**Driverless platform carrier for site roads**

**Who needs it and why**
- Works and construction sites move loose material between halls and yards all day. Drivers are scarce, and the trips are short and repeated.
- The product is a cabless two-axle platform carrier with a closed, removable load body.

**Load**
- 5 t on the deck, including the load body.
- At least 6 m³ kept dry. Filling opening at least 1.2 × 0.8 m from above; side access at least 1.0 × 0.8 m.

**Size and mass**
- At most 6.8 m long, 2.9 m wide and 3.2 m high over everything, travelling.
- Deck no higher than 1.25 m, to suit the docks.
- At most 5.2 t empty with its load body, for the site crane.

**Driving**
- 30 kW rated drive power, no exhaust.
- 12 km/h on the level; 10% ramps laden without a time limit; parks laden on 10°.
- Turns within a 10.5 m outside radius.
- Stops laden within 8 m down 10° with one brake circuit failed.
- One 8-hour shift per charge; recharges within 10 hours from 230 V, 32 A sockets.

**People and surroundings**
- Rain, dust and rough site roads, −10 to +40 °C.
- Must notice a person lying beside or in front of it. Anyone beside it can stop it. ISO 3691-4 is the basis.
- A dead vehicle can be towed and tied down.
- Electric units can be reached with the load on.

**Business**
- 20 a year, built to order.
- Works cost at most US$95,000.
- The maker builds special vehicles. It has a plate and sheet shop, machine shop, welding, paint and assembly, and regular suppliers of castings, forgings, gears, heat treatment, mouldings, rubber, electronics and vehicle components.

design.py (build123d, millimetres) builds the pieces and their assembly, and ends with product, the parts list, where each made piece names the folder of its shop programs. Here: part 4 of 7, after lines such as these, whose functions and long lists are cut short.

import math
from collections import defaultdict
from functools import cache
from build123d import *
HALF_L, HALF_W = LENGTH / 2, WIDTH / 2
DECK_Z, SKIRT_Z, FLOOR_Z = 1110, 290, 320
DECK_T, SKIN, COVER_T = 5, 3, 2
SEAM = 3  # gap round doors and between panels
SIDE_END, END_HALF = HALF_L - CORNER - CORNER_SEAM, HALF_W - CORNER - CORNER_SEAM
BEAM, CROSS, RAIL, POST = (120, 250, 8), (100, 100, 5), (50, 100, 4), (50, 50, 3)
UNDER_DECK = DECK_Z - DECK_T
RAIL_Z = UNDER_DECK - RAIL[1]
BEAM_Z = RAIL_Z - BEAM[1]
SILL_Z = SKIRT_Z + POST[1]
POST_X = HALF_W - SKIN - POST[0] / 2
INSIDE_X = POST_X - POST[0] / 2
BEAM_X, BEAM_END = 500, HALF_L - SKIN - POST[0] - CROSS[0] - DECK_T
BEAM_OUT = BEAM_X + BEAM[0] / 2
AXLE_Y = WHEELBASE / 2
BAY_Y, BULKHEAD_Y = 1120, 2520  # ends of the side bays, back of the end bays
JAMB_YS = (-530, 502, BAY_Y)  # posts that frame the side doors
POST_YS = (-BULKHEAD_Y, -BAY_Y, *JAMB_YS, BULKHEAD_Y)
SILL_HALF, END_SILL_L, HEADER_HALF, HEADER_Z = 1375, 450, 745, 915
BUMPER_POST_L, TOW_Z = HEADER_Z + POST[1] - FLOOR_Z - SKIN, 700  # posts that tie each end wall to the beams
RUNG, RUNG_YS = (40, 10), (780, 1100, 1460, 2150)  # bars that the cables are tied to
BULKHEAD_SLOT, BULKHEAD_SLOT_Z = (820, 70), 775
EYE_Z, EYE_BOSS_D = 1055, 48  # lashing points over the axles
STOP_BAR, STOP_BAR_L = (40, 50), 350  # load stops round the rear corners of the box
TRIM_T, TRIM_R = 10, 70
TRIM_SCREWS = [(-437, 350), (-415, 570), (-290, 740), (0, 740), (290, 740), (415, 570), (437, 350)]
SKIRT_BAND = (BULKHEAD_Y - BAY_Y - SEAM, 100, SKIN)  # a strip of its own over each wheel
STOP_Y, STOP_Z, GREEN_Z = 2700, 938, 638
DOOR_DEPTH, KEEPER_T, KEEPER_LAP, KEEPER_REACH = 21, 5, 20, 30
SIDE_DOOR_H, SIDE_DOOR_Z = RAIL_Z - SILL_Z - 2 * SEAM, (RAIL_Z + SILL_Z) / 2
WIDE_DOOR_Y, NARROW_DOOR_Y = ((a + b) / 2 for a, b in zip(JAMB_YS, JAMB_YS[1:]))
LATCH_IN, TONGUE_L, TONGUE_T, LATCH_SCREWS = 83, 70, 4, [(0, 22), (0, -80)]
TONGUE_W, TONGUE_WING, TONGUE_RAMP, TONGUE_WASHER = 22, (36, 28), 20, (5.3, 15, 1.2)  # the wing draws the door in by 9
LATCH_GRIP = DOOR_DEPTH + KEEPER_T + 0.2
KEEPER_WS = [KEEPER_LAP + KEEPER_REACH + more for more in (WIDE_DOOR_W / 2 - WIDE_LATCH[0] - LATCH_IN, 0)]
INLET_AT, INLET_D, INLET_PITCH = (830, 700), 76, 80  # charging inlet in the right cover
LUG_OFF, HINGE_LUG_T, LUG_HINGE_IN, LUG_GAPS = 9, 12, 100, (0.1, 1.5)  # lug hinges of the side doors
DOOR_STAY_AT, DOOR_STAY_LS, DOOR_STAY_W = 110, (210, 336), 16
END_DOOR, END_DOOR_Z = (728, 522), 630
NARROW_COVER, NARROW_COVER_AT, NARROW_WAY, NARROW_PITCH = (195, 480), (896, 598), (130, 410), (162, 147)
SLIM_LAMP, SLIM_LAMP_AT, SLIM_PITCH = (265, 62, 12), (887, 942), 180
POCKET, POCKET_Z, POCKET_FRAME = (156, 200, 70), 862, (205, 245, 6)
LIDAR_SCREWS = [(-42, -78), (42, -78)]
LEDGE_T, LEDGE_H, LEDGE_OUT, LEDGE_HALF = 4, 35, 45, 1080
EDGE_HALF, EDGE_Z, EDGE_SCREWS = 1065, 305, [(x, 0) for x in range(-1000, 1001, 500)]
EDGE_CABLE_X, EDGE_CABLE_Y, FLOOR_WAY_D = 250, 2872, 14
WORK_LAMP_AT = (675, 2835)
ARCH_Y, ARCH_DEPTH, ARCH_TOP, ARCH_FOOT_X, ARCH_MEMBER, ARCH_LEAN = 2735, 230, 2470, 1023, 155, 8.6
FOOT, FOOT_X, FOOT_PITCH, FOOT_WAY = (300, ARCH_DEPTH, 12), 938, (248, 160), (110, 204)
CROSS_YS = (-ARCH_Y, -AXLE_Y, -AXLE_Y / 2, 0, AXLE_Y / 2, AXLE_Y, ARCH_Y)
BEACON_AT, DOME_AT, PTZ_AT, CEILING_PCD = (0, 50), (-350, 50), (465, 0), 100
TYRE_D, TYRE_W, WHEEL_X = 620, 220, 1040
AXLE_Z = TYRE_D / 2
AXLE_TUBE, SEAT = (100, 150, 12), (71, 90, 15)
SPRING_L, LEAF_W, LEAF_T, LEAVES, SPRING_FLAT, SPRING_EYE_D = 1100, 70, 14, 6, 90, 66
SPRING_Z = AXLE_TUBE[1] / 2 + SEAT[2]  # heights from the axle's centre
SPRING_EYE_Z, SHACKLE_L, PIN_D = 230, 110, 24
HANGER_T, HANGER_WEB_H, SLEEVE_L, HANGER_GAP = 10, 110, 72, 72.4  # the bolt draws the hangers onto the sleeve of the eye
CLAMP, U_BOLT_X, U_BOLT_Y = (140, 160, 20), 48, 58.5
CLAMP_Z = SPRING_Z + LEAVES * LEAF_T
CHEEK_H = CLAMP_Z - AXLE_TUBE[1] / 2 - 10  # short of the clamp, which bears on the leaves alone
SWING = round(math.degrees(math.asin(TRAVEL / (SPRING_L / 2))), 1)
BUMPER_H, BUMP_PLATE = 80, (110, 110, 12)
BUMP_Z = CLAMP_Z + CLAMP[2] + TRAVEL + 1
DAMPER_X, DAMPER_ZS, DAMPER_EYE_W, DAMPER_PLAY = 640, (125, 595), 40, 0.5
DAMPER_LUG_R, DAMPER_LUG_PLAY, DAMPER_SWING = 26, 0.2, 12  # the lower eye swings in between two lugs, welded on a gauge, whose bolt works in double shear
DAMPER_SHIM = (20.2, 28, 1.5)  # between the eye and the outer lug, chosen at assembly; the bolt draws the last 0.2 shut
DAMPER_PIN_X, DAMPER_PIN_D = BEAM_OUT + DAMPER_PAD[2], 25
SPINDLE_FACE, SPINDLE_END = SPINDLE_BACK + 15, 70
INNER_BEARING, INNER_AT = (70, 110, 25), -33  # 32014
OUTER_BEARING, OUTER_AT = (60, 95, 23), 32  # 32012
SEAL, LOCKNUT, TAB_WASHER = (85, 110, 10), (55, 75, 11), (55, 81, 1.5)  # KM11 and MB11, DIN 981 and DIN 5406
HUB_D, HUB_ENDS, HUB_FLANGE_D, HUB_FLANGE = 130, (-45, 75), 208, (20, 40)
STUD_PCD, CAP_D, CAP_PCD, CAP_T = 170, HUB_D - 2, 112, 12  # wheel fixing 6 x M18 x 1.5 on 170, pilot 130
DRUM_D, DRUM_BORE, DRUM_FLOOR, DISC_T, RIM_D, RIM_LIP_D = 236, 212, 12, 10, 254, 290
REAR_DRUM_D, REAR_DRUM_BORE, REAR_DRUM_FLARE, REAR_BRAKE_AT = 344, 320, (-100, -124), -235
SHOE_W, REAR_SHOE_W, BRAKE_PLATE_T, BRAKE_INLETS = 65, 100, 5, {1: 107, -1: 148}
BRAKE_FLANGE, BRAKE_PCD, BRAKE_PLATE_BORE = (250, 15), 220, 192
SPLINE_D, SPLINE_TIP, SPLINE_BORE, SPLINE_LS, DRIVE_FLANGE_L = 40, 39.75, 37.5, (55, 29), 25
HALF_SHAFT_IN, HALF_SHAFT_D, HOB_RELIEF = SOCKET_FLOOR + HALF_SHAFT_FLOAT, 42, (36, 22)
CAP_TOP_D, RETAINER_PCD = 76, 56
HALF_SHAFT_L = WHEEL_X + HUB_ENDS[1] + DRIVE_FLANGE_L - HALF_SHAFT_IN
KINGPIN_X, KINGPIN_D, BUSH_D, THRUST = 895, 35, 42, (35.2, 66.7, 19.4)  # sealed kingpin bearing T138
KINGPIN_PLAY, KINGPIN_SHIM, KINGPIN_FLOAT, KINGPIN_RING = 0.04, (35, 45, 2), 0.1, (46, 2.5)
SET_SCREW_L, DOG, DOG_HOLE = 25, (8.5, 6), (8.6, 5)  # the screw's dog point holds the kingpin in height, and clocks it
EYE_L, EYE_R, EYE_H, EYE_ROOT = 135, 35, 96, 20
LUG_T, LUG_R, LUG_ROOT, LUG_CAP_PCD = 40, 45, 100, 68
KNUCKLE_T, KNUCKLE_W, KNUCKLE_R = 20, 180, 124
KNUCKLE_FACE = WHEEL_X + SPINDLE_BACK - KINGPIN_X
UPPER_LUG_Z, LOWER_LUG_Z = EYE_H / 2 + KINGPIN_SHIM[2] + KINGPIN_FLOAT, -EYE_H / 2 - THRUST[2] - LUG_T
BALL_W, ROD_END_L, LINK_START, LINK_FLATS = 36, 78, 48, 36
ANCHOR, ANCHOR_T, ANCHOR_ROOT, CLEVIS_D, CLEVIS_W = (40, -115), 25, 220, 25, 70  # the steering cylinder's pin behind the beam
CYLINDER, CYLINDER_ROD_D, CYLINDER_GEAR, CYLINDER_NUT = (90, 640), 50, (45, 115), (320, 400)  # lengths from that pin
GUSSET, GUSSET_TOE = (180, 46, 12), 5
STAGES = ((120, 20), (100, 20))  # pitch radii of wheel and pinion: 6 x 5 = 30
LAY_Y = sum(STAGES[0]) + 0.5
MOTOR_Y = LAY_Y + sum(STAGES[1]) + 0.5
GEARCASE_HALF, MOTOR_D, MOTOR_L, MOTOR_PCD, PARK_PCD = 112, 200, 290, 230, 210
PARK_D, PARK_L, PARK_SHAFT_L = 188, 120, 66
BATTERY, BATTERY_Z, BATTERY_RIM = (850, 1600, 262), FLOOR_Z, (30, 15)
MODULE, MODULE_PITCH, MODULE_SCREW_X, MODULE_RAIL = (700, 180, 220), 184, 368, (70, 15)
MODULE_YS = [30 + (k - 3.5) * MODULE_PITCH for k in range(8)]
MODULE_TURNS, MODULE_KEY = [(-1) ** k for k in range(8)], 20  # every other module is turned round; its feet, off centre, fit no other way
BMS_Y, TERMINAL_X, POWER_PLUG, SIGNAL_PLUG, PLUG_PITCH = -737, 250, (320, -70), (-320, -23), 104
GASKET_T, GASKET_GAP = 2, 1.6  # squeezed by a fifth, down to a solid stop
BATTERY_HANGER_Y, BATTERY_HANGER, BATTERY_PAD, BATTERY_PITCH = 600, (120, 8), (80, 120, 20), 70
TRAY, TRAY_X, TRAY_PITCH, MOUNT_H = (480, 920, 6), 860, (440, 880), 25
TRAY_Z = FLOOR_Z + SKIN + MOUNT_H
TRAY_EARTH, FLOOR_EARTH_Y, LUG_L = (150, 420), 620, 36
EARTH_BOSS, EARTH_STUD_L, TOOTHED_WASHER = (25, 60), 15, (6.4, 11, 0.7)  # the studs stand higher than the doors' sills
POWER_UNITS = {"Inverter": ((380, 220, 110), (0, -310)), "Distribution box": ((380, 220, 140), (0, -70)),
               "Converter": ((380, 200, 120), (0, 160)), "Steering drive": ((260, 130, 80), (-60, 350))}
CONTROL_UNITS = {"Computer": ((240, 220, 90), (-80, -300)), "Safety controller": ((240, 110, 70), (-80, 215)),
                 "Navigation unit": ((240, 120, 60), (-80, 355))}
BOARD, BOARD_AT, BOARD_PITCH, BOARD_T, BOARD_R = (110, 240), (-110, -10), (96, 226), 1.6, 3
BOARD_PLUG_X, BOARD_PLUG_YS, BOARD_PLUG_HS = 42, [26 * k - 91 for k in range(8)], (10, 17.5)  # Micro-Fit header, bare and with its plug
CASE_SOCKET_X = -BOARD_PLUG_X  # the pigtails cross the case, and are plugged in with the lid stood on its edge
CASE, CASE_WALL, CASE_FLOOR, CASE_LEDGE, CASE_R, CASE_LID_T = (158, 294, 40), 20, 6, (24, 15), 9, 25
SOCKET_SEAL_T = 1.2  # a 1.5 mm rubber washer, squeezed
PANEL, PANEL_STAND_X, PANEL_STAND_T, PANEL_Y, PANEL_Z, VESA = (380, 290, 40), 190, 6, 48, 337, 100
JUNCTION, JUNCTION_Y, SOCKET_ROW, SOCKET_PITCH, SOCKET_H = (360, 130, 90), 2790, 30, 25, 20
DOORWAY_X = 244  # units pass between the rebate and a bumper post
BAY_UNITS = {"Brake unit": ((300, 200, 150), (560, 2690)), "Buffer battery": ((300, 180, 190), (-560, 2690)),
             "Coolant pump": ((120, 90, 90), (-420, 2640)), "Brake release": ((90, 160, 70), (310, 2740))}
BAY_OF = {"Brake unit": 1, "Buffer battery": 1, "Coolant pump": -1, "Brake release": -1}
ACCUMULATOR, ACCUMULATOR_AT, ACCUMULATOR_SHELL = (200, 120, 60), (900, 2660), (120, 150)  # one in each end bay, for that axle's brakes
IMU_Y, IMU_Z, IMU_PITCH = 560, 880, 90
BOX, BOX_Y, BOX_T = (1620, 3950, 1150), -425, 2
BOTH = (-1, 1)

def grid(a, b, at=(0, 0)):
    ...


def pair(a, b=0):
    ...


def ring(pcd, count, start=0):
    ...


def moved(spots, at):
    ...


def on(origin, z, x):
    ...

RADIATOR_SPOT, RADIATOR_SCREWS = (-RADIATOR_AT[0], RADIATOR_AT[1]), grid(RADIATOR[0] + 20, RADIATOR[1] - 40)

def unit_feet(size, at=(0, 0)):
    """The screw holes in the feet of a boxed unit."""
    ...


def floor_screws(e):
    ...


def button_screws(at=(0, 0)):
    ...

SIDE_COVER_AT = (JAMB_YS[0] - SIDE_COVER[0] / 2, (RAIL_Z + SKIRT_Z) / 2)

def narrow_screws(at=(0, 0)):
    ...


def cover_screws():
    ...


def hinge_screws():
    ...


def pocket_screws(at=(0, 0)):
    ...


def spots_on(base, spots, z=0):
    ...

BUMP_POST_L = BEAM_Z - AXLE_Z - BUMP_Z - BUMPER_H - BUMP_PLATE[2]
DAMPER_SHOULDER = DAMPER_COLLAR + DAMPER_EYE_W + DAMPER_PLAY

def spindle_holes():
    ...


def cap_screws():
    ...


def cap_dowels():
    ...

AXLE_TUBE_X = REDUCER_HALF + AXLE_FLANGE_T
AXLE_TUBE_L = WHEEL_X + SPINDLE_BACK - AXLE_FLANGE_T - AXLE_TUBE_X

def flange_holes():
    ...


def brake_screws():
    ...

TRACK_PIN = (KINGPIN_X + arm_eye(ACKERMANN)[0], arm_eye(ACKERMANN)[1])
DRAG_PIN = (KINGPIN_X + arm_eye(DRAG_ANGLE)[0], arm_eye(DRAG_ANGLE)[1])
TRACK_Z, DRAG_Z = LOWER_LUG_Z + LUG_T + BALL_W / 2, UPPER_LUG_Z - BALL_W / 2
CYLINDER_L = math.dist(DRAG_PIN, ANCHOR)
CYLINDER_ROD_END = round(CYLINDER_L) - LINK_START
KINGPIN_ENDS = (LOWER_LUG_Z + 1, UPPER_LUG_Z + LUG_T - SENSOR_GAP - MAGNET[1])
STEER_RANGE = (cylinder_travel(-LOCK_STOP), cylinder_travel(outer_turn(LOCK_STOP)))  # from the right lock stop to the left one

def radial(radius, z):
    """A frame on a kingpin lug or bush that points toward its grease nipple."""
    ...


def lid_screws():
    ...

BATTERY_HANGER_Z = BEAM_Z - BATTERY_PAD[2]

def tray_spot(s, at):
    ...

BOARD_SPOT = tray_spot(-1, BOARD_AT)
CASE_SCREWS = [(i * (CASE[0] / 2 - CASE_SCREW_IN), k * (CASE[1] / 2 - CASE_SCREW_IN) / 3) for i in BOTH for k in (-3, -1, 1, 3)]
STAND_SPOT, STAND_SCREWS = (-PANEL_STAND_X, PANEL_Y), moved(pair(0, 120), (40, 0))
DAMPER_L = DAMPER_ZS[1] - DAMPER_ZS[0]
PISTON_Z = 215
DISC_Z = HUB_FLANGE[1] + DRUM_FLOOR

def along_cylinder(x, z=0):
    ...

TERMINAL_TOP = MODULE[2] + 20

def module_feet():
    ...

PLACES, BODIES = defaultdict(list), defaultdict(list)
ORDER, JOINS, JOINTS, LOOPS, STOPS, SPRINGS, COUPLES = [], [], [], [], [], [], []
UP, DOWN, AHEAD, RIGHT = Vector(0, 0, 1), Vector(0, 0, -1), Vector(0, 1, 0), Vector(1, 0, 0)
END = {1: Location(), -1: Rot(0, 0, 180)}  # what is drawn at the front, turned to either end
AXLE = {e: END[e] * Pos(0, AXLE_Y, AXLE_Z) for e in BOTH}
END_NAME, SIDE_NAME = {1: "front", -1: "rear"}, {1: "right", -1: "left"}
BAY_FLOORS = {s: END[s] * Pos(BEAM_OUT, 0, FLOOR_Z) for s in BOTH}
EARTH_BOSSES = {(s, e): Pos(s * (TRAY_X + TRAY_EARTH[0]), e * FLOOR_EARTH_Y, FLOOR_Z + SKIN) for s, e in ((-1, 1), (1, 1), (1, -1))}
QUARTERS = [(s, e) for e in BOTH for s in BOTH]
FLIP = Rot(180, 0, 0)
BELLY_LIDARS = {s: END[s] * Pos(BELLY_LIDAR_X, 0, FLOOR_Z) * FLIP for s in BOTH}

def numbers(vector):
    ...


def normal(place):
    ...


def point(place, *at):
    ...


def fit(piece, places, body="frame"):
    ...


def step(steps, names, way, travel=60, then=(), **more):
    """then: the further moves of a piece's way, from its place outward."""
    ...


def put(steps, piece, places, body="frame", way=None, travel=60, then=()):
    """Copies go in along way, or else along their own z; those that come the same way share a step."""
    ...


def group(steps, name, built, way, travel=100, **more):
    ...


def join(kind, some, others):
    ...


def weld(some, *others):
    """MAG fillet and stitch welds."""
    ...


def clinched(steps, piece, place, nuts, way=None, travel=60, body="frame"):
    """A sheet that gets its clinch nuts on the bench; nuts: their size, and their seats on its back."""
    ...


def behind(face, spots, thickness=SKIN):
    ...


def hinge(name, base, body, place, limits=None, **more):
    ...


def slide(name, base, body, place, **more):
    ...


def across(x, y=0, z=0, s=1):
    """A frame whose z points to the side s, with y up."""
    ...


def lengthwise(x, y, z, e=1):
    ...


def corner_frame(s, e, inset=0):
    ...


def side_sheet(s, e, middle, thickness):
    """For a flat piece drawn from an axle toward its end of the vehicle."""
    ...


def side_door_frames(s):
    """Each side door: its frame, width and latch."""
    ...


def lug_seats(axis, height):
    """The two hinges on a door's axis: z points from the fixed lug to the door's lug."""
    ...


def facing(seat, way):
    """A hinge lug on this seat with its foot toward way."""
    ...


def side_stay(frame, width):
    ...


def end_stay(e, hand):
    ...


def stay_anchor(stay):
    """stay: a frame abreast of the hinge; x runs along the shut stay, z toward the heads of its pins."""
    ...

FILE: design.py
def weld_chassis():
    beams = dict(zip(BOTH, put(ORDER, "Main beam", [lengthwise(s * BEAM_X, -BEAM_END, BEAM_Z + BEAM[1] / 2) for s in BOTH], way=UP)))
    on_beam = lambda s: [beams[s]]
    caps = {(s, e): put(ORDER, "Beam cap", lengthwise(s * BEAM_X, e * BEAM_END, BEAM_Z + BEAM[1] / 2, e)) for s, e in QUARTERS}
    for (s, _), cap in caps.items():
        weld(cap, on_beam(s))
    weld(put(ORDER, "IMU pad", across(BEAM[0] / 2 - BEAM_X, IMU_Y, IMU_Z)), on_beam(-1))
    crosses = put(ORDER, "Cross member", [across(RAIL[0] - HALF_W, y, RAIL_Z + CROSS[1] / 2) for y in CROSS_YS], way=UP)
    weld(crosses, beams.values())
    rails = {}
    for s in BOTH:
        rails[s] = put(ORDER, "Edge rail", lengthwise(s * (HALF_W - RAIL[0] / 2), -SIDE_END, RAIL_Z + RAIL[1] / 2), way=RIGHT * s)
        weld(rails[s], crosses)
        weld(put(ORDER, "Lashing boss", [across(s * (HALF_W - RAIL[0]), e * AXLE_Y, EYE_Z, s) for e in BOTH]), rails[s])

    for s, e in QUARTERS:
        eye = AXLE[e] * across(s * e * BEAM_X, -SPRING_L / 2, SPRING_EYE_Z)
        hangers = put(ORDER, "Spring hanger", spots_on(eye, [(0, 0)], HANGER_GAP / 2) + spots_on(eye, [(0, 0)], -HANGER_GAP / 2 - HANGER_T), way=DOWN)
        web = put(ORDER, "Hanger web", lengthwise(s * BEAM_X, e * (AXLE_Y - SPRING_L / 2) - HANGER_T / 2, BEAM_Z - HANGER_WEB_H / 2))
        weld(hangers, on_beam(s), web)
        pivot, built = AXLE[e] * across(s * e * BEAM_X, SPRING_L / 2, SPRING_EYE_Z + SHACKLE_L), []
        boss = put(built, "Shackle boss", pivot)
        cheeks = [name for k in BOTH for name in put(built, "Shackle hanger", pivot * Pos(0, 0, k * 18 - HANGER_T / 2), way=normal(pivot) * k)]
        group(ORDER, f"{END_NAME[e]} {SIDE_NAME[s]} shackle hanger", built, DOWN)
        weld(cheeks, boss, on_beam(s))
        post = put(ORDER, "Bump post", Pos(s * BEAM_X, e * AXLE_Y, BEAM_Z) * FLIP)
        weld(post, on_beam(s), put(ORDER, "Bump plate", Pos(s * BEAM_X, e * AXLE_Y, BEAM_Z - BUMP_POST_L) * FLIP))
        pad = put(ORDER, "Damper pad", across(s * BEAM_OUT, e * AXLE_Y, AXLE_Z + DAMPER_ZS[1], s))
        weld(pad, on_beam(s), put(ORDER, "Damper pin", across(s * DAMPER_PIN_X, e * AXLE_Y, AXLE_Z + DAMPER_ZS[1], s)))
        weld(put(ORDER, "Battery pad", Pos(s * BEAM_X, e * BATTERY_HANGER_Y, BEAM_Z) * FLIP), on_beam(s))
    weld(put(ORDER, "Cable rung", [across(-BEAM_X, e * y, BEAM_Z - RUNG[1] / 2) for e in BOTH for y in RUNG_YS], way=DOWN), beams.values())

    posts, sills = {}, {}
    for s in BOTH:
        for y, name in zip(POST_YS, put(ORDER, "Post", [Pos(s * POST_X, y, SILL_Z) for y in POST_YS], way=DOWN)):
            posts[s, y] = [name]
            weld([name], rails[s])
        sills[s, 0] = put(ORDER, "Side sill", lengthwise(s * POST_X, -SILL_HALF, SKIRT_Z + POST[1] / 2), way=DOWN)
        weld(sills[s, 0], *[posts[s, y] for y in POST_YS[1:-1]])
        for e in BOTH:
            sills[s, e] = put(ORDER, "Corner sill", lengthwise(s * POST_X, e * (SIDE_END - END_SILL_L), SKIRT_Z + POST[1] / 2, e), way=DOWN)
            weld(sills[s, e], posts[s, e * BULKHEAD_Y])
        for (frame, width, latch), size, keeper_w, jambs in zip(side_door_frames(s), ("Wide", "Narrow"), KEEPER_WS, zip(JAMB_YS, JAMB_YS[1:])):
            hinge_post, latch_post = (posts[s, y] for y in jambs[::s])
            rebate = put(ORDER, f"{size} rebate", across(s * (INSIDE_X + SKIN / 2) - SKIN / 2, frame.position.Y, SIDE_DOOR_Z), way=RIGHT * -s, then=[DOWN * 800])
            weld(rebate, rails[s], hinge_post, latch_post, sills[s, 0])
            weld(put(ORDER, f"{size} keeper", frame * Pos(width / 2 + SEAM + KEEPER_LAP - keeper_w / 2, latch[1], -DOOR_DEPTH) * FLIP), latch_post, rebate)
            for seat in lug_seats(frame * Pos(LUG_OFF - width / 2 - SEAM, 0, LUG_OFF), SIDE_DOOR_H):
                weld(put(ORDER, "Post lug", facing(seat, AHEAD * -s) * Pos(0, 0, -HINGE_LUG_T), way=RIGHT * s), hinge_post)
        floor = clinched(ORDER, "Bay floor", BAY_FLOORS[s], [(5, behind(BELLY_LIDARS[s], ring(CEILING_PCD, 3)))], DOWN, 520)
        weld(floor, on_beam(s), sills[s, 0], put(ORDER, "Earth boss", [boss for (side, _), boss in EARTH_BOSSES.items() if side == s]))
        for e in BOTH:
            partition = put(ORDER, "Partition", lengthwise(s * (BEAM_OUT + INSIDE_X) / 2, e * BAY_Y, (UNDER_DECK + FLOOR_Z) / 2, e))
            weld(partition, floor, posts[s, e * BAY_Y])

    floors, ends = {}, {}
    for e in BOTH:
        name = END_NAME[e].capitalize()
        place = lengthwise(0, e * BULKHEAD_Y, 0, e)
        if e < 0:
            back = clinched(ORDER, "Rear bulkhead", place, [(6, behind(place * Pos(*RADIATOR_SPOT), RADIATOR_SCREWS, 0))], DOWN, 850)
        else:
            back = put(ORDER, "Front bulkhead", place, way=DOWN, travel=850)
        weld(back, beams.values(), *[posts[s, e * BULKHEAD_Y] for s in BOTH])
        place = END[e] * Pos(0, BULKHEAD_Y + SKIN, FLOOR_Z)
        floors[e] = clinched(ORDER, f"{name} floor", place, [(6, behind(place, floor_screws(e), 0))], DOWN)
        weld(floors[e], back, *[sills[s, e] for s in BOTH])
        bumper_posts = []
        for s in BOTH:
            post = put(ORDER, "Bumper post", Pos(s * BEAM_X, e * (BEAM_END + DECK_T + CROSS[1] / 2), FLOOR_Z + SKIN), way=AHEAD * e)
            weld(post, caps[s, e], floors[e], put(ORDER, "Tow boss", lengthwise(s * BEAM_X, e * (BEAM_END + DECK_T), TOW_Z, e), travel=120))
            bumper_posts += post
        inside = HALF_L - SKIN - POST[0] / 2
        sill = put(ORDER, "End sill", END[e] * across(-END_HALF, inside, SKIRT_Z + POST[1] / 2), way=AHEAD * e)
        mullion = put(ORDER, "Mullion", lengthwise(0, e * (HALF_L - DOOR_DEPTH - KEEPER_T), (HEADER_Z + SILL_Z) / 2, e))
        header = put(ORDER, "Door header", END[e] * across(-HEADER_HALF, inside, HEADER_Z + POST[1] / 2), way=AHEAD * e)
        weld(sill, floors[e], mullion, bumper_posts)
        weld(header, mullion, bumper_posts, put(ORDER, "Stay post", [stay_anchor(end_stay(e, hand)) for hand in BOTH], way=DOWN))
        rebate = put(ORDER, "End rebate", lengthwise(0, e * (HALF_L - DOOR_DEPTH), END_DOOR_Z, -e), way=AHEAD * e)
        face = lengthwise(0, e * HALF_L, 0, e)
        ends[e] = clinched(ORDER, "End panel", face, [(6, behind(face, cover_screws())), (5, behind(face, hinge_screws()))])
        weld(ends[e], sill, header)
        weld(rebate, mullion, ends[e])

    skirts = {}
    for s in BOTH:
        for e in BOTH:
            nuts = [(6, behind(across(s * HALF_W, e * AXLE_Y, 0, s), TRIM_SCREWS)), (5, behind(stop_seat(s, e), button_screws()))]
            skirts[s, e] = clinched(ORDER, f"{END_NAME[e].capitalize()} skirt", side_sheet(s, e, HALF_W - SKIN / 2, SKIN), nuts, RIGHT * s)
            band = put(ORDER, "Skirt band", across(s * (HALF_W - SKIN), e * (BULKHEAD_Y - SKIRT_BAND[0] / 2), RAIL_Z - SKIRT_BAND[1] / 2, s))
            weld(skirts[s, e] + band, posts[s, e * BAY_Y], posts[s, e * BULKHEAD_Y])
            weld(skirts[s, e], sills[s, 0], sills[s, e])
        place = across(s * (HALF_W - SKIN), *SIDE_COVER_AT, s)
        cover = clinched(ORDER, "Inlet cover", place, [(6, behind(INLET, grid(INLET_PITCH, INLET_PITCH)))]) if s > 0 else put(ORDER, "Side cover", place)
        weld(cover, posts[s, -BAY_Y], posts[s, JAMB_YS[0]], sills[s, 0])

    corner_panels = {}
    for s, e in QUARTERS:
        frame, built = corner_frame(s, e, SKIN), []
        corner_panels[s, e] = put(built, "Corner panel", frame if s == e else corner_frame(s, e) * Rot(0, 180, 0))
        seats = behind(corner_frame(s, e), [*pocket_screws((0, POCKET_Z)), *button_screws((0, GREEN_Z))])
        join("press", put(built, "Clinch nut M5", seats, travel=20), corner_panels[s, e])
        pocket = frame * Pos(0, POCKET_Z, -POCKET[2]) * Rot(0, 180, 0)
        weld(clinched(built, "Lidar pocket", pocket, [(6, behind(lidar_seat(s, e), LIDAR_SCREWS))]), corner_panels[s, e])
        group(ORDER, f"{END_NAME[e]} {SIDE_NAME[s]} corner", built, normal(frame))
        weld(corner_panels[s, e], floors[e], skirts[s, e], ends[e])
    for e in BOTH:
        nuts = [(5, behind(edge_seat(e), EDGE_SCREWS, LEDGE_T))]
        weld(clinched(ORDER, "Bumper ledge", END[e] * Pos(0, HALF_L, SKIRT_Z + LEDGE_H), nuts, AHEAD * e), ends[e], *[corner_panels[s, e] for s in BOTH])

    decks = []
    for e in BOTH:
        bearers, built = crosses[3::e], []
        decks += put(ORDER, "Deck plate", END[e] * Pos(0, AXLE_Y / 2, UNDER_DECK))
        weld(decks[-1:], bearers[:3], *rails.values())
        deck = put(built, f"{END_NAME[e].capitalize()} deck", END[e] * Pos(0, AXLE_Y, UNDER_DECK))
        weld(put(built, "Arch pad", [END[e] * Pos(s * FOOT_X, ARCH_Y + k * FOOT_PITCH[1] / 2, UNDER_DECK) * FLIP for s, k in QUARTERS]), deck)
        group(ORDER, f"{END_NAME[e]} deck", built, UP)
        weld(deck, bearers[2:], *rails.values(), ends[e], *[corner_panels[s, e] for s in BOTH])
    for s in BOTH:
        for frame, width, _ in side_door_frames(s):
            anchor = stay_anchor(side_stay(frame, width))
            weld(put(ORDER, "Stay post", anchor, way=DOWN, travel=140, then=[RIGHT * 200 * s]), [decks[anchor.position.Y > 0]])
    back = BOX_Y - BOX[1] / 2
    for s in BOTH:
        beside = lengthwise(s * (BOX[0] / 2 + 70), back - 20, DECK_Z + STOP_BAR[1] / 2)
        astern = across(s * (BOX[0] / 2 - STOP_BAR_L + 50), back - 70, DECK_Z + STOP_BAR[1] / 2, s)
        weld(put(ORDER, "Load stop", [beside, astern], way=UP), ["Rear deck-1"])


def damper_foot(e, k):
    return AXLE[e] * Pos(k * (DAMPER_X + DAMPER_PLAY / 2), 0, DAMPER_ZS[0])


def damper_lug_seat(e, k, j):
    """The inner face of a lug; the outer lug stands off by the shim."""
    off = (DAMPER_EYE_W + DAMPER_LUG_PLAY) / 2 + (DAMPER_SHIM[2] if j == k else 0)
    return damper_foot(e, k) * across(j * off, s=j)


def weld_axle_fittings(steps, e, k, tube):
    """Spring seat and damper lugs on the side k of an axle, as drawn at the front."""
    body = f"{END_NAME[e]} axle"
    weld(put(steps, "Spring seat", AXLE[e] * Pos(k * BEAM_X, 0, AXLE_TUBE[1] / 2), body), tube)
    weld(put(steps, "Spring cheek", [AXLE[e] * across(k * BEAM_X + j * SEAT[0] / 2, 0, (CHEEK_H + AXLE_TUBE[1]) / 2, j) for j in BOTH], body, way=UP), tube)
    weld(put(steps, "Damper lug", [damper_lug_seat(e, k, j) for j in BOTH], body, way=UP), tube)


def wheel_frame(s, e):
    return across(s * WHEEL_X, e * AXLE_Y, AXLE_Z, s)


def wheel_body(s, e):
    return f"{END_NAME[e]} {SIDE_NAME[s]} wheel"


def build_wheel_end(steps, s, e, carrier):
    frame, body, built = wheel_frame(s, e), wheel_body(s, e), []
    at = lambda z: frame * Pos(0, 0, z)
    if e < 0:
        mount(steps, "Rear brake plate", at(REAR_BRAKE_AT), "Cap screw M12x20", brake_screws(), BRAKE_PLATE_T, carrier, travel=170)
    spindle = put(steps, "Spindle", frame, carrier)
    if e < 0:
        put(steps, "Cap screw M16x35", spots_on(frame, spindle_holes(), SPINDLE_FACE), carrier, travel=160)
    else:
        put(steps, "Brake plate", at(SPINDLE_FACE), carrier, travel=160)
        put(steps, "Cap screw M16x40", spots_on(frame, spindle_holes(), SPINDLE_FACE + BRAKE_PLATE_T), carrier, travel=160)
    hub = put(built, "Hub", frame, body)
    join("press", put(built, "Wheel stud", spots_on(frame, ring(STUD_PCD, 6), HUB_FLANGE[0]), body, way=-normal(frame), travel=130), hub)
    if e < 0:
        join("press", put(built, "Dowel 8x24", spots_on(frame, cap_dowels(), HUB_ENDS[1] - CAP_T), body), hub)
    for name, seat, way in (("Inner", at(INNER_AT), -1), ("Outer", at(OUTER_AT + OUTER_BEARING[2]) * FLIP, 1)):
        cup, cone = fit(f"{name} bearing cup", seat, body), fit(f"{name} bearing cone", seat, carrier)
        step(built, cup + cone, normal(frame) * way)
        join("press", cup, hub)
    join("press", put(built, "Hub seal", at(HUB_ENDS[0]), body, way=-normal(frame)), hub)
    group(steps, f"{body} hub", built, normal(frame), 140)
    put(steps, "Tab washer", at(OUTER_AT + OUTER_BEARING[2]), carrier)
    put(steps, "Spindle nut", at(OUTER_AT + OUTER_BEARING[2] + TAB_WASHER[2]), carrier)
    if e > 0:
        join("press", put(steps, "Bore cap", at(SPINDLE_END), carrier), spindle)
    end = at(HUB_ENDS[1])
    if e < 0:
        put(steps, "Half shaft", across(s * HALF_SHAFT_IN, e * AXLE_Y, AXLE_Z, s), body, travel=HALF_SHAFT_L)
    put(steps, "Hub cap" if e > 0 else "Drive flange", end, body)
    put(steps, "Cap screw M10x30", spots_on(end, cap_screws(), CAP_T), body)
    if e < 0:
        put(steps, "Shaft washer", end * Pos(0, 0, DRIVE_FLANGE_L), body)
        put(steps, "Button screw M6x12", spots_on(end, ring(RETAINER_PCD, 3), DRIVE_FLANGE_L + DECK_T), body)
        put(steps, "Cap screw M10x20", end * Pos(0, 0, DRIVE_FLANGE_L + DECK_T), body)
    put(steps, "Brake drum" if e > 0 else "Rear brake drum", frame, body, travel=360)
    hinge(body, carrier, body, across(s * WHEEL_X, e * AXLE_Y, AXLE_Z))


REDUCER = across(0, -AXLE_Y, AXLE_Z)
MOTOR = REDUCER * Pos(MOTOR_Y, 0, GEARCASE_HALF)
PARKING = REDUCER * on((MOTOR_Y, 0, -GEARCASE_HALF), (0, 0, -1), (1, 0, 0))


def build_rear_axle():
    steps, body = [], "rear axle"
    case, carrier = fit("Reducer case", REDUCER, body), fit("Differential", REDUCER, "differential")
    gears = [name for s in BOTH for name in fit("Side gear", across(0, -AXLE_Y, AXLE_Z, s), wheel_body(s, -1))]
    layshaft, shaft = fit("Layshaft", REDUCER * Pos(LAY_Y, 0), "layshaft"), fit("Input shaft", REDUCER * Pos(MOTOR_Y, 0), "motor rotor")
    step(steps, case + carrier + gears + layshaft + shaft, UP)
    for s in BOTH:
        built, side = [], lambda x: across(s * x, -AXLE_Y, AXLE_Z, s)
        tube = put(built, "Axle tube", side(AXLE_TUBE_X), body)
        # full-penetration welds; both flanges are faced and bored in line afterwards
        flange = put(built, "Inner flange", side(AXLE_TUBE_X) * FLIP, body)
        weld(tube, put(built, "Brake flange", side(WHEEL_X + REAR_BRAKE_AT - BRAKE_FLANGE[1]), body, travel=160))
        weld(tube, flange, put(built, "Outer flange", side(AXLE_TUBE_X + AXLE_TUBE_L), body))
        for k in BOTH:
            corner = on((s * AXLE_TUBE_X, -AXLE_Y, AXLE_Z + k * AXLE_TUBE[1] / 2), AHEAD * -s * k, RIGHT * s)
            weld(put(built, "Axle gusset", corner * Pos(0, 0, -GUSSET[2] / 2), body, way=UP * k), tube, flange)
        weld_axle_fittings(built, -1, -s, tube)
        group(steps, f"{SIDE_NAME[s]} axle tube", built, RIGHT * s)
        seats = spots_on(side(AXLE_TUBE_X), flange_holes())
        for half, way in ((seats[:6], UP), (seats[6:], DOWN)):
            put(steps, "Cap screw M16x45", half, body, travel=70, then=[way * 200])
        build_wheel_end(steps, s, -1, body)
    step(steps, fit("Motor stator", MOTOR, body) + fit("Motor rotor", MOTOR, "motor rotor"), RIGHT)
    put(steps, "Cap screw M12x35", spots_on(MOTOR, ring(MOTOR_PCD, 4, 45), 15), body)
    step(steps, fit("Parking brake", PARKING, body) + fit("Parking brake disc", PARKING * Rot(0, 0, 180), "motor rotor"), -RIGHT, PARK_SHAFT_L + 10, [UP * 300])
    put(steps, "Cap screw M8x25", spots_on(PARKING, ring(PARK_PCD, 3), 10), body)
    for name, y in (("differential", 0), ("layshaft", LAY_Y), ("motor rotor", MOTOR_Y)):
        hinge(name, body, name, REDUCER * Pos(y, 0))
    for s, gear in zip(BOTH, gears):
        COUPLES.append({"follows": wheel_body(s, -1), "drive": "differential", "ratio": 1, "between": [gear, *carrier], "unit": True})
    for follower, driver, between, (wheel, pinion) in zip(("layshaft", "motor rotor"), ("differential", "layshaft"), (layshaft + carrier, shaft + layshaft), STAGES):
        COUPLES.append({"follows": follower, "drive": driver, "ratio": -wheel / pinion, "between": between, "unit": True})
    return steps


def screw_in_rod_end(steps, link, owner, eye, inward, seat, hand=""):
    """A rod end and its lock nut, whose face lies so far from the eye; owner: the body that carries the ball."""
    place, head = on(eye, UP, inward), []
    step(head, fit(f"Rod end{hand}", place, link) + fit(f"Rod end{hand} ball", place, owner), UP)
    put(head, f"Thin nut M20{hand}", on(eye + inward * (seat - 10), inward, UP.cross(inward)), link)
    group(steps, f"{link} end at the {owner}", head, -inward)


def build_track_rod():
    name, built = "track rod", []
    left, right = (Vector(*point(AXLE[1], s * TRACK_PIN[0], TRACK_PIN[1], TRACK_Z)) for s in BOTH)
    put(built, "Track rod", on(left + RIGHT * LINK_START, RIGHT, UP), name)
    for s, eye in zip(BOTH, (left, right)):
        screw_in_rod_end(built, name, f"{SIDE_NAME[s]} knuckle", eye, RIGHT * -s, LINK_START, " LH" if s < 0 else "")
    hinge(name, "left knuckle", name, Pos(left))
    LOOPS.append({"between": [name, "right knuckle"], "at": numbers(right), "axis": numbers(UP)})
    return built


CYLINDER_WAY = (Vector(*DRAG_PIN) - Vector(*ANCHOR)).normalized()
CYLINDER_PLACE = AXLE[1] * on((*ANCHOR, DRAG_Z), UP, CYLINDER_WAY)


def build_steering_cylinder():
    case, rod, built, eye = "steering cylinder", "steering rod", [], Vector(*point(CYLINDER_PLACE, CYLINDER_L, 0, 0))
    step(built, fit("Servo case", CYLINDER_PLACE, case) + fit("Servo rod", CYLINDER_PLACE, rod), UP)
    screw_in_rod_end(built, rod, "right knuckle", eye, -CYLINDER_WAY, CYLINDER_L - CYLINDER_ROD_END)
    hinge(case, "front axle", case, CYLINDER_PLACE)
    slide("steering", case, rod, CYLINDER_PLACE * along_cylinder(CYLINDER_NUT[1]), range=list(STEER_RANGE))
    LOOPS.append({"between": [rod, "right knuckle"], "at": numbers(eye), "axis": numbers(UP)})
    return built


def build_front_axle():
    steps, body, axle = [], "front axle", AXLE[1]
    beam = put(steps, "Axle beam", axle * across(EYE_L - KINGPIN_X), body)
    eyes = {}
    for s in BOTH:
        eyes[s] = put(steps, "Axle eye", axle * Pos(s * KINGPIN_X, 0, 0) * Rot(0, 90 - 90 * s, 0) * Pos(0, 0, -AXLE_TUBE[1] / 2), body, way=RIGHT * s)
        weld(eyes[s], beam)
        weld_axle_fittings(steps, 1, s, beam)
    weld(put(steps, "Cylinder anchor", axle * Pos(*ANCHOR, DRAG_Z - ANCHOR_T / 2), body, way=-AHEAD), beam)

    for s in BOTH:
        knuckle, built, pin = f"{SIDE_NAME[s]} knuckle", [], axle * Pos(s * KINGPIN_X, 0, 0)
        lying = lambda z: pin * Pos(0, 0, z + LUG_T / 2) * Rot(0, 90 - 90 * s, 0) * Pos(0, 0, -LUG_T / 2)
        back = put(built, "Knuckle plate", pin * across(s * (KNUCKLE_FACE - KNUCKLE_T), s=s), knuckle)
        for piece, z in (("Track arm", LOWER_LUG_Z), ("Drag arm" if s > 0 else "Knuckle lug", UPPER_LUG_Z)):
            weld(put(built, piece, lying(z), knuckle, way=RIGHT * -s), back)
        for lug, z in zip(BODIES[knuckle][1:], (LOWER_LUG_Z, UPPER_LUG_Z)):
            join("press", put(built, "Kingpin bush", lying(z), knuckle, way=UP if z > 0 else DOWN), [lug])
            put(built, "Grease nipple", lying(z) * radial(LUG_R, LUG_T / 2), knuckle)
        group(steps, knuckle, built, RIGHT * s)
        thrust = pin * Pos(0, 0, LOWER_LUG_Z + LUG_T)
        step(steps, fit("Thrust bearing", thrust, knuckle) + fit("Thrust washer", thrust, body), AHEAD, 100)
        shimmed = []
        put(shimmed, "Kingpin shim", pin * Pos(0, 0, EYE_H / 2), body)
        put(shimmed, "Kingpin seal", pin * Pos(0, 0, (EYE_H / 2 + UPPER_LUG_Z) / 2), body)
        group(steps, f"{knuckle} shim", shimmed, AHEAD)
        kingpin = put(steps, "Kingpin", pin, body, travel=220)
        put(steps, "Set screw M12x25", pin * lengthwise(0, (KINGPIN_D - KINGPIN_PLAY) / 2 - DOG_HOLE[1] + SET_SCREW_L, 0), body)
        join("glue", put(steps, "Sensor magnet", pin * Pos(0, 0, KINGPIN_ENDS[1]), body), kingpin)
        for piece, seat in (("Angle sensor", pin * Pos(0, 0, UPPER_LUG_Z + LUG_T)), ("Kingpin cap", pin * Pos(0, 0, LOWER_LUG_Z) * FLIP)):
            put(steps, piece, seat, knuckle)
            put(steps, "Cap screw M6x12", spots_on(seat, pair(0, LUG_CAP_PCD), SKIN), knuckle)
        hinge(f"{SIDE_NAME[s]} kingpin", body, knuckle, pin)
        STOPS.append({"joint": "steering", "at": STEER_RANGE[s < 0], "between": back + eyes[s]})
        build_wheel_end(steps, s, 1, knuckle)

    group(steps, "track rod", build_track_rod(), -AHEAD)
    for s in BOTH:
        at = (s * TRACK_PIN[0], TRACK_PIN[1])
        put(steps, "Hex bolt M20x110", axle * Pos(*at, TRACK_Z + BALL_W / 2), f"{SIDE_NAME[s]} knuckle", travel=115)
        put(steps, "Locknut M20", axle * Pos(*at, LOWER_LUG_Z) * FLIP, f"{SIDE_NAME[s]} knuckle")
    group(steps, "steering cylinder", build_steering_cylinder(), -AHEAD, 160)
    under_clevis = CYLINDER_PLACE * Pos(0, 0, -CLEVIS_W / 2)
    put(steps, "Clevis pin", under_clevis, "steering cylinder", travel=220)
    put(steps, "Locknut M20", under_clevis * FLIP, "steering cylinder")
    put(steps, "Locknut M20", axle * Pos(*DRAG_PIN, DRAG_Z - BALL_W / 2) * FLIP, "right knuckle", way=-AHEAD)
    put(steps, "Hex bolt M20x110", axle * Pos(*DRAG_PIN, UPPER_LUG_Z + LUG_T), "right knuckle", travel=115)
    return steps


def hang_axle(e, steps):
    body, joint, axle = f"{END_NAME[e]} axle", f"{END_NAME[e]} suspension", AXLE[e]
    springs, clamps, bumpers = [], [], []
    for k in BOTH:
        seat = axle * Pos(k * BEAM_X, 0, 0)
        put(steps, "U-bolt", spots_on(seat, pair(2 * U_BOLT_X)), body, way=DOWN, travel=320)
        springs += fit("Leaf spring", [seat * Pos(0, 0, SPRING_Z) * END[j] for j in BOTH], body)
        step(steps, fit("Spring middle", seat * Pos(0, 0, SPRING_Z), body) + springs[-2:], UP)
        clamps += put(steps, "Spring clamp", seat * Pos(0, 0, CLAMP_Z), body)
        put(steps, "Locknut M16", spots_on(seat, grid(2 * U_BOLT_X, 2 * U_BOLT_Y), CLAMP_Z + CLAMP[2]), body)
        for arm, j in zip(springs[-2:], BOTH):
            SPRINGS.append({"copy": arm, "from": ["frame", point(seat, 0, j * SPRING_L / 2, SPRING_EYE_Z)], "to": [body, point(seat, 0, j * SPRING_FLAT, SPRING_Z + LEAVES * LEAF_T / 2)]})
        bumpers += put(ORDER, "Bump stop", seat * Pos(0, 0, BUMP_Z + BUMPER_H) * FLIP)
        bush = put(ORDER, "Shackle bush", seat * across(0, SPRING_L / 2, SPRING_EYE_Z + SHACKLE_L, k), travel=80)
        join("press", bush, [f"Shackle boss-{QUARTERS.index((k * e, e)) + 1}"])
    group(ORDER, body, steps, DOWN, 600)
    grips = [gap / 2 + HANGER_T for gap in (SLEEVE_L, SLEEVE_L, HANGER_GAP)]
    for k in BOTH:
        pivots = [axle * across(k * BEAM_X, y, z, k) for y, z in ((SPRING_L / 2, SPRING_EYE_Z), (SPRING_L / 2, SPRING_EYE_Z + SHACKLE_L), (-SPRING_L / 2, SPRING_EYE_Z))]
        put(ORDER, "Shackle plate", [pivots[0] * Rot(0, turn, 0) * Pos(0, 0, SLEEVE_L / 2) for turn in (0, 180)])
        put(ORDER, "Hex bolt M24x130", [p * FLIP * Pos(0, 0, grip) for p, grip in zip(pivots, grips)], travel=140)
        put(ORDER, "Locknut M24", [p * Pos(0, 0, grip) for p, grip in zip(pivots, grips)])
        damper = f"{END_NAME[e]} {SIDE_NAME[k * e]} damper"
        foot, shoulder = damper_foot(e, k), axle * across(k * (DAMPER_PIN_X + DAMPER_SHOULDER), 0, DAMPER_ZS[1], k)
        tube, rod = fit("Damper tube", foot, damper), fit("Damper rod", foot, f"{damper} rod")
        below = [AHEAD * 200 * e, DOWN * 900]
        step(ORDER, tube + rod, RIGHT * k * e, 75, below, turn={"at": point(shoulder), "axis": numbers(RIGHT * e), "angle": DAMPER_SWING})
        put(ORDER, "Washer M16", shoulder, then=below)
        put(ORDER, "Locknut M16", shoulder * Pos(0, 0, 3), then=below)
        put(ORDER, "Damper shim", damper_lug_seat(e, k, k) * FLIP, body, way=AHEAD * e, travel=200, then=below[1:])
        put(ORDER, "Locknut M20", damper_lug_seat(e, k, -k) * Pos(0, 0, HANGER_T), body, way=AHEAD * e, travel=200, then=below[1:])
        put(ORDER, "Hex bolt M20x100", damper_lug_seat(e, k, k) * Pos(0, 0, HANGER_T), body, travel=103, then=below)
        hinge(damper, body, damper, foot * across(0))
        slide(f"{damper} stroke", damper, f"{damper} rod", foot * Pos(0, 0, PISTON_Z))
        LOOPS.append({"between": [f"{damper} rod", "frame"], "at": point(foot, 0, 0, DAMPER_L), "axis": numbers(RIGHT)})
    hinge(joint, "frame", body, axle * across(0, -SPRING_L / 2, SPRING_EYE_Z), (-SWING, SWING), flexes=springs[0])
    STOPS.append({"joint": joint, "at": SWING, "between": [clamps[0], bumpers[0]]})
    STOPS.append({"joint": joint, "at": -SWING, "between": tube + rod})
    for s in BOTH:
        frame, wheel = wheel_frame(s, e), wheel_body(s, e)
        step(ORDER, fit("Tyre", frame, wheel) + fit("Rim", frame, wheel), normal(frame), 260)
        put(ORDER, "Wheel nut", spots_on(frame, ring(STUD_PCD, 6), DISC_Z + DISC_T), wheel)


MODULE_Z = BATTERY_Z + SKIN + MODULE_RAIL[1]
LID_Z = BATTERY_Z + BATTERY[2] + BATTERY_RIM[1] + GASKET_GAP
POLE_LUGS = [Pos(TERMINAL_X, y, MODULE_Z + TERMINAL_TOP) * Rot(0, 0, turn) for y, turn in ((MODULE_YS[0], 180), (MODULE_YS[-1], 225))]


def seal_in_sockets(steps, seats):
    put(steps, "Socket seal", seats)
    put(steps, "Panel socket", [seat * Pos(0, 0, SOCKET_SEAL_T) for seat in seats])

def build_battery():
    steps = []
    tray = put(steps, "Battery tray", Pos(0, 0, BATTERY_Z))
    weld(put(steps, "Module rail", [Pos(s * MODULE_SCREW_X, 0, BATTERY_Z + SKIN) for s in BOTH], travel=300), tray)
    ends = put(steps, "Battery end", [lengthwise(0, e * (BATTERY[1] / 2 - SKIN), BATTERY_Z, e) for e in BOTH])
    weld(tray, ends)
    weld(put(steps, "Battery rim", Pos(0, 0, BATTERY_Z + BATTERY[2])), tray, ends)
    for s in BOTH:
        weld(put(steps, "Battery hanger", [Pos(s * BATTERY[0] / 2, e * BATTERY_HANGER_Y, BATTERY_HANGER_Z) * END[s] for e in BOTH], way=RIGHT * s), tray)
    places = [Pos(0, y, MODULE_Z) * END[turn] for y, turn in zip(MODULE_YS, MODULE_TURNS)]
    modules = put(steps, "Battery module", places, travel=300)
    put(steps, "Cap screw M8x25", [p for place in places for p in spots_on(place, module_feet(), 12)], travel=300)
    put(steps, "Battery manager", Pos(0, BMS_Y, MODULE_Z), travel=300)
    put(steps, "Cap screw M6x16", [Pos(s * MODULE_SCREW_X, BMS_Y, MODULE_Z + 4) for s in BOTH], travel=300)
    links = [Pos(TERMINAL_X * (1 if k % 2 else -1), y + MODULE_PITCH / 2, MODULE_Z + TERMINAL_TOP) for k, y in enumerate(MODULE_YS[:-1])]
    bars = put(steps, "Busbar", links)
    put(steps, "Cap screw M8x16", [p for link in links for p in spots_on(link, pair(0, MODULE_PITCH), SKIN)])
    for link, bar in zip(links, bars):
        join("snap", put(steps, "Busbar cover", link), [bar])
    for lug, module in zip(POLE_LUGS, (modules[0], modules[-1])):
        mount(steps, "Battery lug", lug, "Cap screw M8x16", [(0, 0)], SKIN)
        join("press", put(steps, "Lug boot", lug), [module])
    lid, built = Pos(0, 0, LID_Z), []
    put(steps, "Battery gasket", lid * Pos(0, 0, -GASKET_GAP), travel=160)
    put(steps, "Washer M6", spots_on(lid, lid_screws(), -GASKET_GAP))
    put(built, "Battery lid", lid)
    put(built, "Battery socket", lid * Pos(*POWER_PLUG, SKIN))
    put(built, "Button screw M5x10", behind(lid, moved(pair(0, PLUG_PITCH), POWER_PLUG), 0))
    seal_in_sockets(built, spots_on(lid, [SIGNAL_PLUG], SKIN))
    put(built, "Socket nut", behind(lid, [SIGNAL_PLUG], 0))
    put(built, "Battery vent", lid * Pos(0, BMS_Y, SKIN))
    put(built, "Panel nut", lid * Pos(0, BMS_Y) * FLIP)
    group(steps, "battery lid", built, UP, 200)
    put(steps, "Button screw M6x12", spots_on(lid, lid_screws(), SKIN))
    mount(ORDER, "Inertial unit", IMU_PLACE, "Cap screw M6x12", pair(IMU_PITCH), 4, then=[DOWN * 700])
    group(ORDER, "battery", steps, DOWN, 460)
    put(ORDER, "Hex bolt M12x25", [Pos(s * BEAM_X, e * BATTERY_HANGER_Y + k * BATTERY_PITCH / 2, BATTERY_HANGER_Z - BATTERY_HANGER[1]) * FLIP for s, e in QUARTERS for k in BOTH])


TRAYS = {s: Pos(s * TRAY_X, 0, TRAY_Z + TRAY[2]) for s in BOTH}
TRAY_LUGS = {s: TRAYS[s] * Pos(*tray_spot(s, TRAY_EARTH)) for s in BOTH}
FLOOR_LUGS = {key: boss * Pos(0, 0, EARTH_BOSS[1]) * END[-1] for key, boss in EARTH_BOSSES.items()}
UNIT_PLACES = {**{name: TRAYS[1] * Pos(*at) for name, (_, at) in POWER_UNITS.items()},
               **{name: TRAYS[-1] * Pos(*tray_spot(-1, at)) for name, (_, at) in CONTROL_UNITS.items()},
               **{name: END[BAY_OF[name]] * Pos(*at, FLOOR_Z + SKIN) for name, (_, at) in BAY_UNITS.items()}}
UNIT_SIZES = {name: size for name, (size, _) in {**POWER_UNITS, **CONTROL_UNITS, **BAY_UNITS}.items()}
JUNCTIONS = {e: END[e] * Pos(0, JUNCTION_Y, FLOOR_Z + SKIN) for e in BOTH}
ACCUMULATORS = {e: END[e] * Pos(*ACCUMULATOR_AT, FLOOR_Z + SKIN) for e in BOTH}
BOARD_PLACE, CASE_LID = (TRAYS[-1] * Pos(*BOARD_SPOT, z) for z in (CASE_LEDGE[1], CASE[2]))
RADIATOR_PLACE = lengthwise(0, -BULKHEAD_Y - SKIN, 0, -1) * Pos(*RADIATOR_SPOT)
IMU_PLACE = across(BEAM[0] / 2 - BEAM_X + 10, IMU_Y, IMU_Z)
INLET = across(HALF_W, -INLET_AT[0], INLET_AT[1])


def mount(steps, piece, place, screw, spots, grip, body="frame", travel=60, then=()):
    """A piece and the screws that hold it."""
    names = put(steps, piece, place, body, travel=travel, then=then)
    put(steps, screw, spots_on(place, spots, grip), body, travel=travel if then else 30, then=then)
    return names


def lift_in(name, place, size, e):
    """A unit that comes through the doorway of an end bay, and its screws."""
    way_out = [RIGHT * (math.copysign(DOORWAY_X, place.position.X) - place.position.X), AHEAD * 500 * e]
    put(ORDER, name, place, travel=130, then=way_out)
    put(ORDER, "Cap screw M6x12", spots_on(place, unit_feet(size), 4), travel=260, then=way_out)


def bond(steps, seat, fastener, **way):
    """An earth lug under a toothed washer."""
    for piece, z in (("Earth lug", 0), ("Toothed washer", SKIN), (fastener, SKIN + TOOTHED_WASHER[2])):
        put(steps, piece, seat * Pos(0, 0, z), **way)


def install_electrics():
    for s, piece, units in ((1, "Power tray", POWER_UNITS), (-1, "Control tray", CONTROL_UNITS)):
        built, tray = [], TRAYS[s]
        put(ORDER, "Rubber mount", spots_on(tray, grid(*TRAY_PITCH), -TRAY[2] - MOUNT_H))
        put(ORDER, "Locknut M8", behind(tray, grid(*TRAY_PITCH), TRAY[2] + MOUNT_H + SKIN))
        put(built, piece, tray * Pos(0, 0, -TRAY[2]))
        for name, (size, _) in units.items():
            mount(built, name, UNIT_PLACES[name], "Cap screw M6x12", unit_feet(size), 4)
        bond(built, TRAY_LUGS[s], "Cap screw M6x12")
        if s < 0:
            put(built, "Board case", tray * Pos(*BOARD_SPOT))
            mount(built, "Controller board", BOARD_PLACE, "Cap screw M3x6", grid(*BOARD_PITCH), BOARD_T)
            put(built, "Case gasket", CASE_LID * Pos(0, 0, -GASKET_GAP))
            lid = []
            put(lid, "Case lid", CASE_LID)
            seal_in_sockets(lid, spots_on(CASE_LID, [(CASE_SOCKET_X, y) for y in BOARD_PLUG_YS], CASE_LID_T))
            group(built, "case lid", lid, UP)
            put(built, "Cap screw M6x75", spots_on(CASE_LID, CASE_SCREWS, CASE_LID_T), travel=90)
            stand = tray * Pos(*STAND_SPOT)
            mount(built, "Panel stand", stand, "Cap screw M6x12", STAND_SCREWS, PANEL_STAND_T)
            put(built, "Touch panel", stand * across(0, 0, PANEL_Z, -1))
            put(built, "Button screw M4x12", spots_on(stand * across(PANEL_STAND_T, 0, PANEL_Z), grid(VESA, VESA)), travel=20)
        group(ORDER, piece.lower(), built, UP, 25, then=[AHEAD * WIDE_DOOR_Y, RIGHT * 620 * s])
        put(ORDER, "Cap screw M8x16", spots_on(tray, grid(*TRAY_PITCH)), travel=30)
    for (s, e), lug in FLOOR_LUGS.items():
        bond(ORDER, lug, "Locknut M6", travel=390, then=[AHEAD * -230 * e, RIGHT * 400 * s])
    for place in BELLY_LIDARS.values():
        mount(ORDER, "Belly lidar", place, "Button screw M5x12", ring(CEILING_PCD, 3), 5)
    for e in BOTH:
        put(ORDER, "Bulkhead edging", lengthwise(0, e * BULKHEAD_Y, BULKHEAD_SLOT_Z, e), way=AHEAD * -e, then=[DOWN * 700])
        put(ORDER, "Floor grommet", END[e] * Pos(EDGE_CABLE_X, EDGE_CABLE_Y, FLOOR_Z + SKIN), way=DOWN)
    mount(ORDER, "Charging inlet", INLET, "Button screw M6x12", grid(INLET_PITCH, INLET_PITCH), 5, travel=80)
    mount(ORDER, "Radiator", RADIATOR_PLACE, "Cap screw M6x12", RADIATOR_SCREWS, 3, travel=140, then=[RIGHT * (DOORWAY_X - RADIATOR_SPOT[0]), UP * 45, AHEAD * -400])
    for e in BOTH:
        mount(ORDER, "Junction box", JUNCTIONS[e], "Cap screw M6x12", unit_feet(JUNCTION), 4, travel=150, then=[RIGHT * DOORWAY_X, AHEAD * 400 * e])
        lift_in("Brake accumulator", ACCUMULATORS[e], ACCUMULATOR, e)
    for name, e in BAY_OF.items():
        lift_in(name, UNIT_PLACES[name], UNIT_SIZES[name], e)


def panel_button(name, piece, seat):
    built = []
    put(built, "Button plate", seat)
    put(built, piece, seat * Pos(0, 0, COVER_T))
    put(built, "Panel nut", seat * FLIP)
    group(ORDER, name, built, normal(seat))
    put(ORDER, "Button screw M5x10", spots_on(seat, button_screws(), COVER_T), travel=30)


def stop_seat(s, e):
    return across(s * HALF_W, e * STOP_Y, STOP_Z, s)


def lidar_seat(s, e):
    return corner_frame(s, e, POCKET[2]) * Pos(0, POCKET_Z)


def edge_seat(e):
    return lengthwise(0, e * (HALF_L + LEDGE_OUT), EDGE_Z, e)


def dress_body():
    for s, e in QUARTERS:
        where, corner, end = f"{END_NAME[e]} {SIDE_NAME[s]}", corner_frame(s, e), lengthwise(0, e * HALF_L, 0, e)
        mount(ORDER, "Wheel trim", across(s * HALF_W, e * AXLE_Y, 0, s), "Black screw M6x20", TRIM_SCREWS, TRIM_T)
        panel_button(f"{where} stop button", "Stop button", stop_seat(s, e))
        panel_button(f"{where} green lamp", "Green lamp", corner * Pos(0, GREEN_Z))
        mount(ORDER, "Lidar", lidar_seat(s, e), "Cap screw M6x12", LIDAR_SCREWS, 5, travel=100)
        mount(ORDER, "Pocket frame", corner * Pos(0, POCKET_Z), "Button screw M5x12", pocket_screws(), POCKET_FRAME[2])
        lamp = end * Pos(s * SLIM_LAMP_AT[0], SLIM_LAMP_AT[1])
        step(ORDER, fit("Slim lamp", lamp) + fit("Slim lamp lens", lamp), normal(lamp))
        put(ORDER, "Button screw M5x10", spots_on(lamp * FLIP, pair(SLIM_PITCH), SKIN), travel=30, then=[DOWN * 320, RIGHT * 300 * s * e, AHEAD * 200 * e])
        mount(ORDER, "Narrow cover", end * Pos(s * NARROW_COVER_AT[0], NARROW_COVER_AT[1]), "Button screw M6x12", narrow_screws(), COVER_T)
        lamp = END[e] * Pos(s * WORK_LAMP_AT[0], WORK_LAMP_AT[1], DECK_Z)
        step(ORDER, fit("Work lamp", lamp) + fit("Work lamp lens", lamp), UP)
        put(ORDER, "Locknut M12", behind(lamp, [(0, 0)], DECK_T), travel=280, then=[AHEAD * 300 * e])
        put(ORDER, "Lashing point", across(s * HALF_W, e * AXLE_Y, EYE_Z, s))
    for e in BOTH:
        seat = edge_seat(e)
        rail = mount(ORDER, "Edge carrier", seat, "Button screw M5x10", EDGE_SCREWS, 2)
        join("snap", put(ORDER, "Contact edge", seat), rail)


def fit_latch(name, built, seat, kind, toward):
    """Fits the latch to a door on the bench; gives the seat of its tongue."""
    housing, handle = fit(kind, seat, name), fit(f"{kind} lever", seat, f"{name} latch")
    step(built, housing + handle, normal(seat))
    put(built, "Button screw M4x8", [p * FLIP for p in spots_on(seat, LATCH_SCREWS, -COVER_T)], name, travel=20)
    hinge(f"{name} latch", name, f"{name} latch", seat, (0, 90), holds_by=handle + housing)
    return seat * Pos(0, 0, -LATCH_GRIP) * END[toward] * FLIP


def stay_door(name, built, leaf, frame, stay, axis):
    """Pins a stay to a door on the bench. Drawn out, the stay ends the door's swing and locks."""
    weld(leaf, put(built, "Stay lug", facing(stay * Pos(DOOR_STAY_AT, 0) * FLIP, normal(frame)), name, way=-normal(frame)))
    anchor, tube, rod = stay_anchor(stay), f"{name} stay", f"{name} stay rod"
    unit = fit("Stay tube", anchor, tube) + fit("Stay rod", anchor, rod)
    step(built, unit, normal(stay))
    put(built, "Hinge pin", stay * Pos(DOOR_STAY_AT, 0), name, travel=35)
    offset = abs((stay.inverse() * axis).position.Y)
    near, far = (Vector(along, offset) for along in (DOOR_STAY_AT, DOOR_STAY_AT + DOOR_STAY_LS[0]))
    spread = math.acos((near.length**2 + far.length**2 - DOOR_STAY_LS[1] ** 2) / (2 * near.length * far.length))
    opening = math.floor(10 * (math.degrees(spread) + near.get_angle(far))) / 10
    hinge(name, "frame", name, axis, (0, opening), after={f"{name} latch": 90}, holds_by=unit)
    hinge(tube, "frame", tube, anchor)
    slide(f"{tube} stroke", tube, rod, anchor * across(DOOR_STAY_LS[0] / 2, 0, DOOR_STAY_W / 2))
    LOOPS.append({"between": [rod, name], "at": point(stay, DOOR_STAY_AT, 0, DOOR_STAY_W / 2), "axis": numbers(normal(stay))})
    STOPS.append({"joint": name, "at": opening, "between": unit})


def reach_in(piece, place, body, way_in, *first):
    """first: its moves off its seat."""
    points = [sum(first, place.position), *[Vector(*p) for p in way_in]]
    put(ORDER, piece, place, body, first[0], 1, [*first[1:], *[b - a for a, b in zip(points, points[1:])]])


SPINDLE_FIXING = (("Tongue washer", TONGUE_T), ("Button screw M5x12", TONGUE_T + TONGUE_WASHER[2]))


def finish_door(name, tongue, stay, *way_in):
    for piece, z in (("Latch tongue", 0), *SPINDLE_FIXING):
        reach_in(piece, tongue * Pos(0, 0, z), f"{name} latch", way_in, normal(tongue) * 25)
    reach_in("Hinge pin", stay_anchor(stay), "frame", way_in, DOWN * 35)
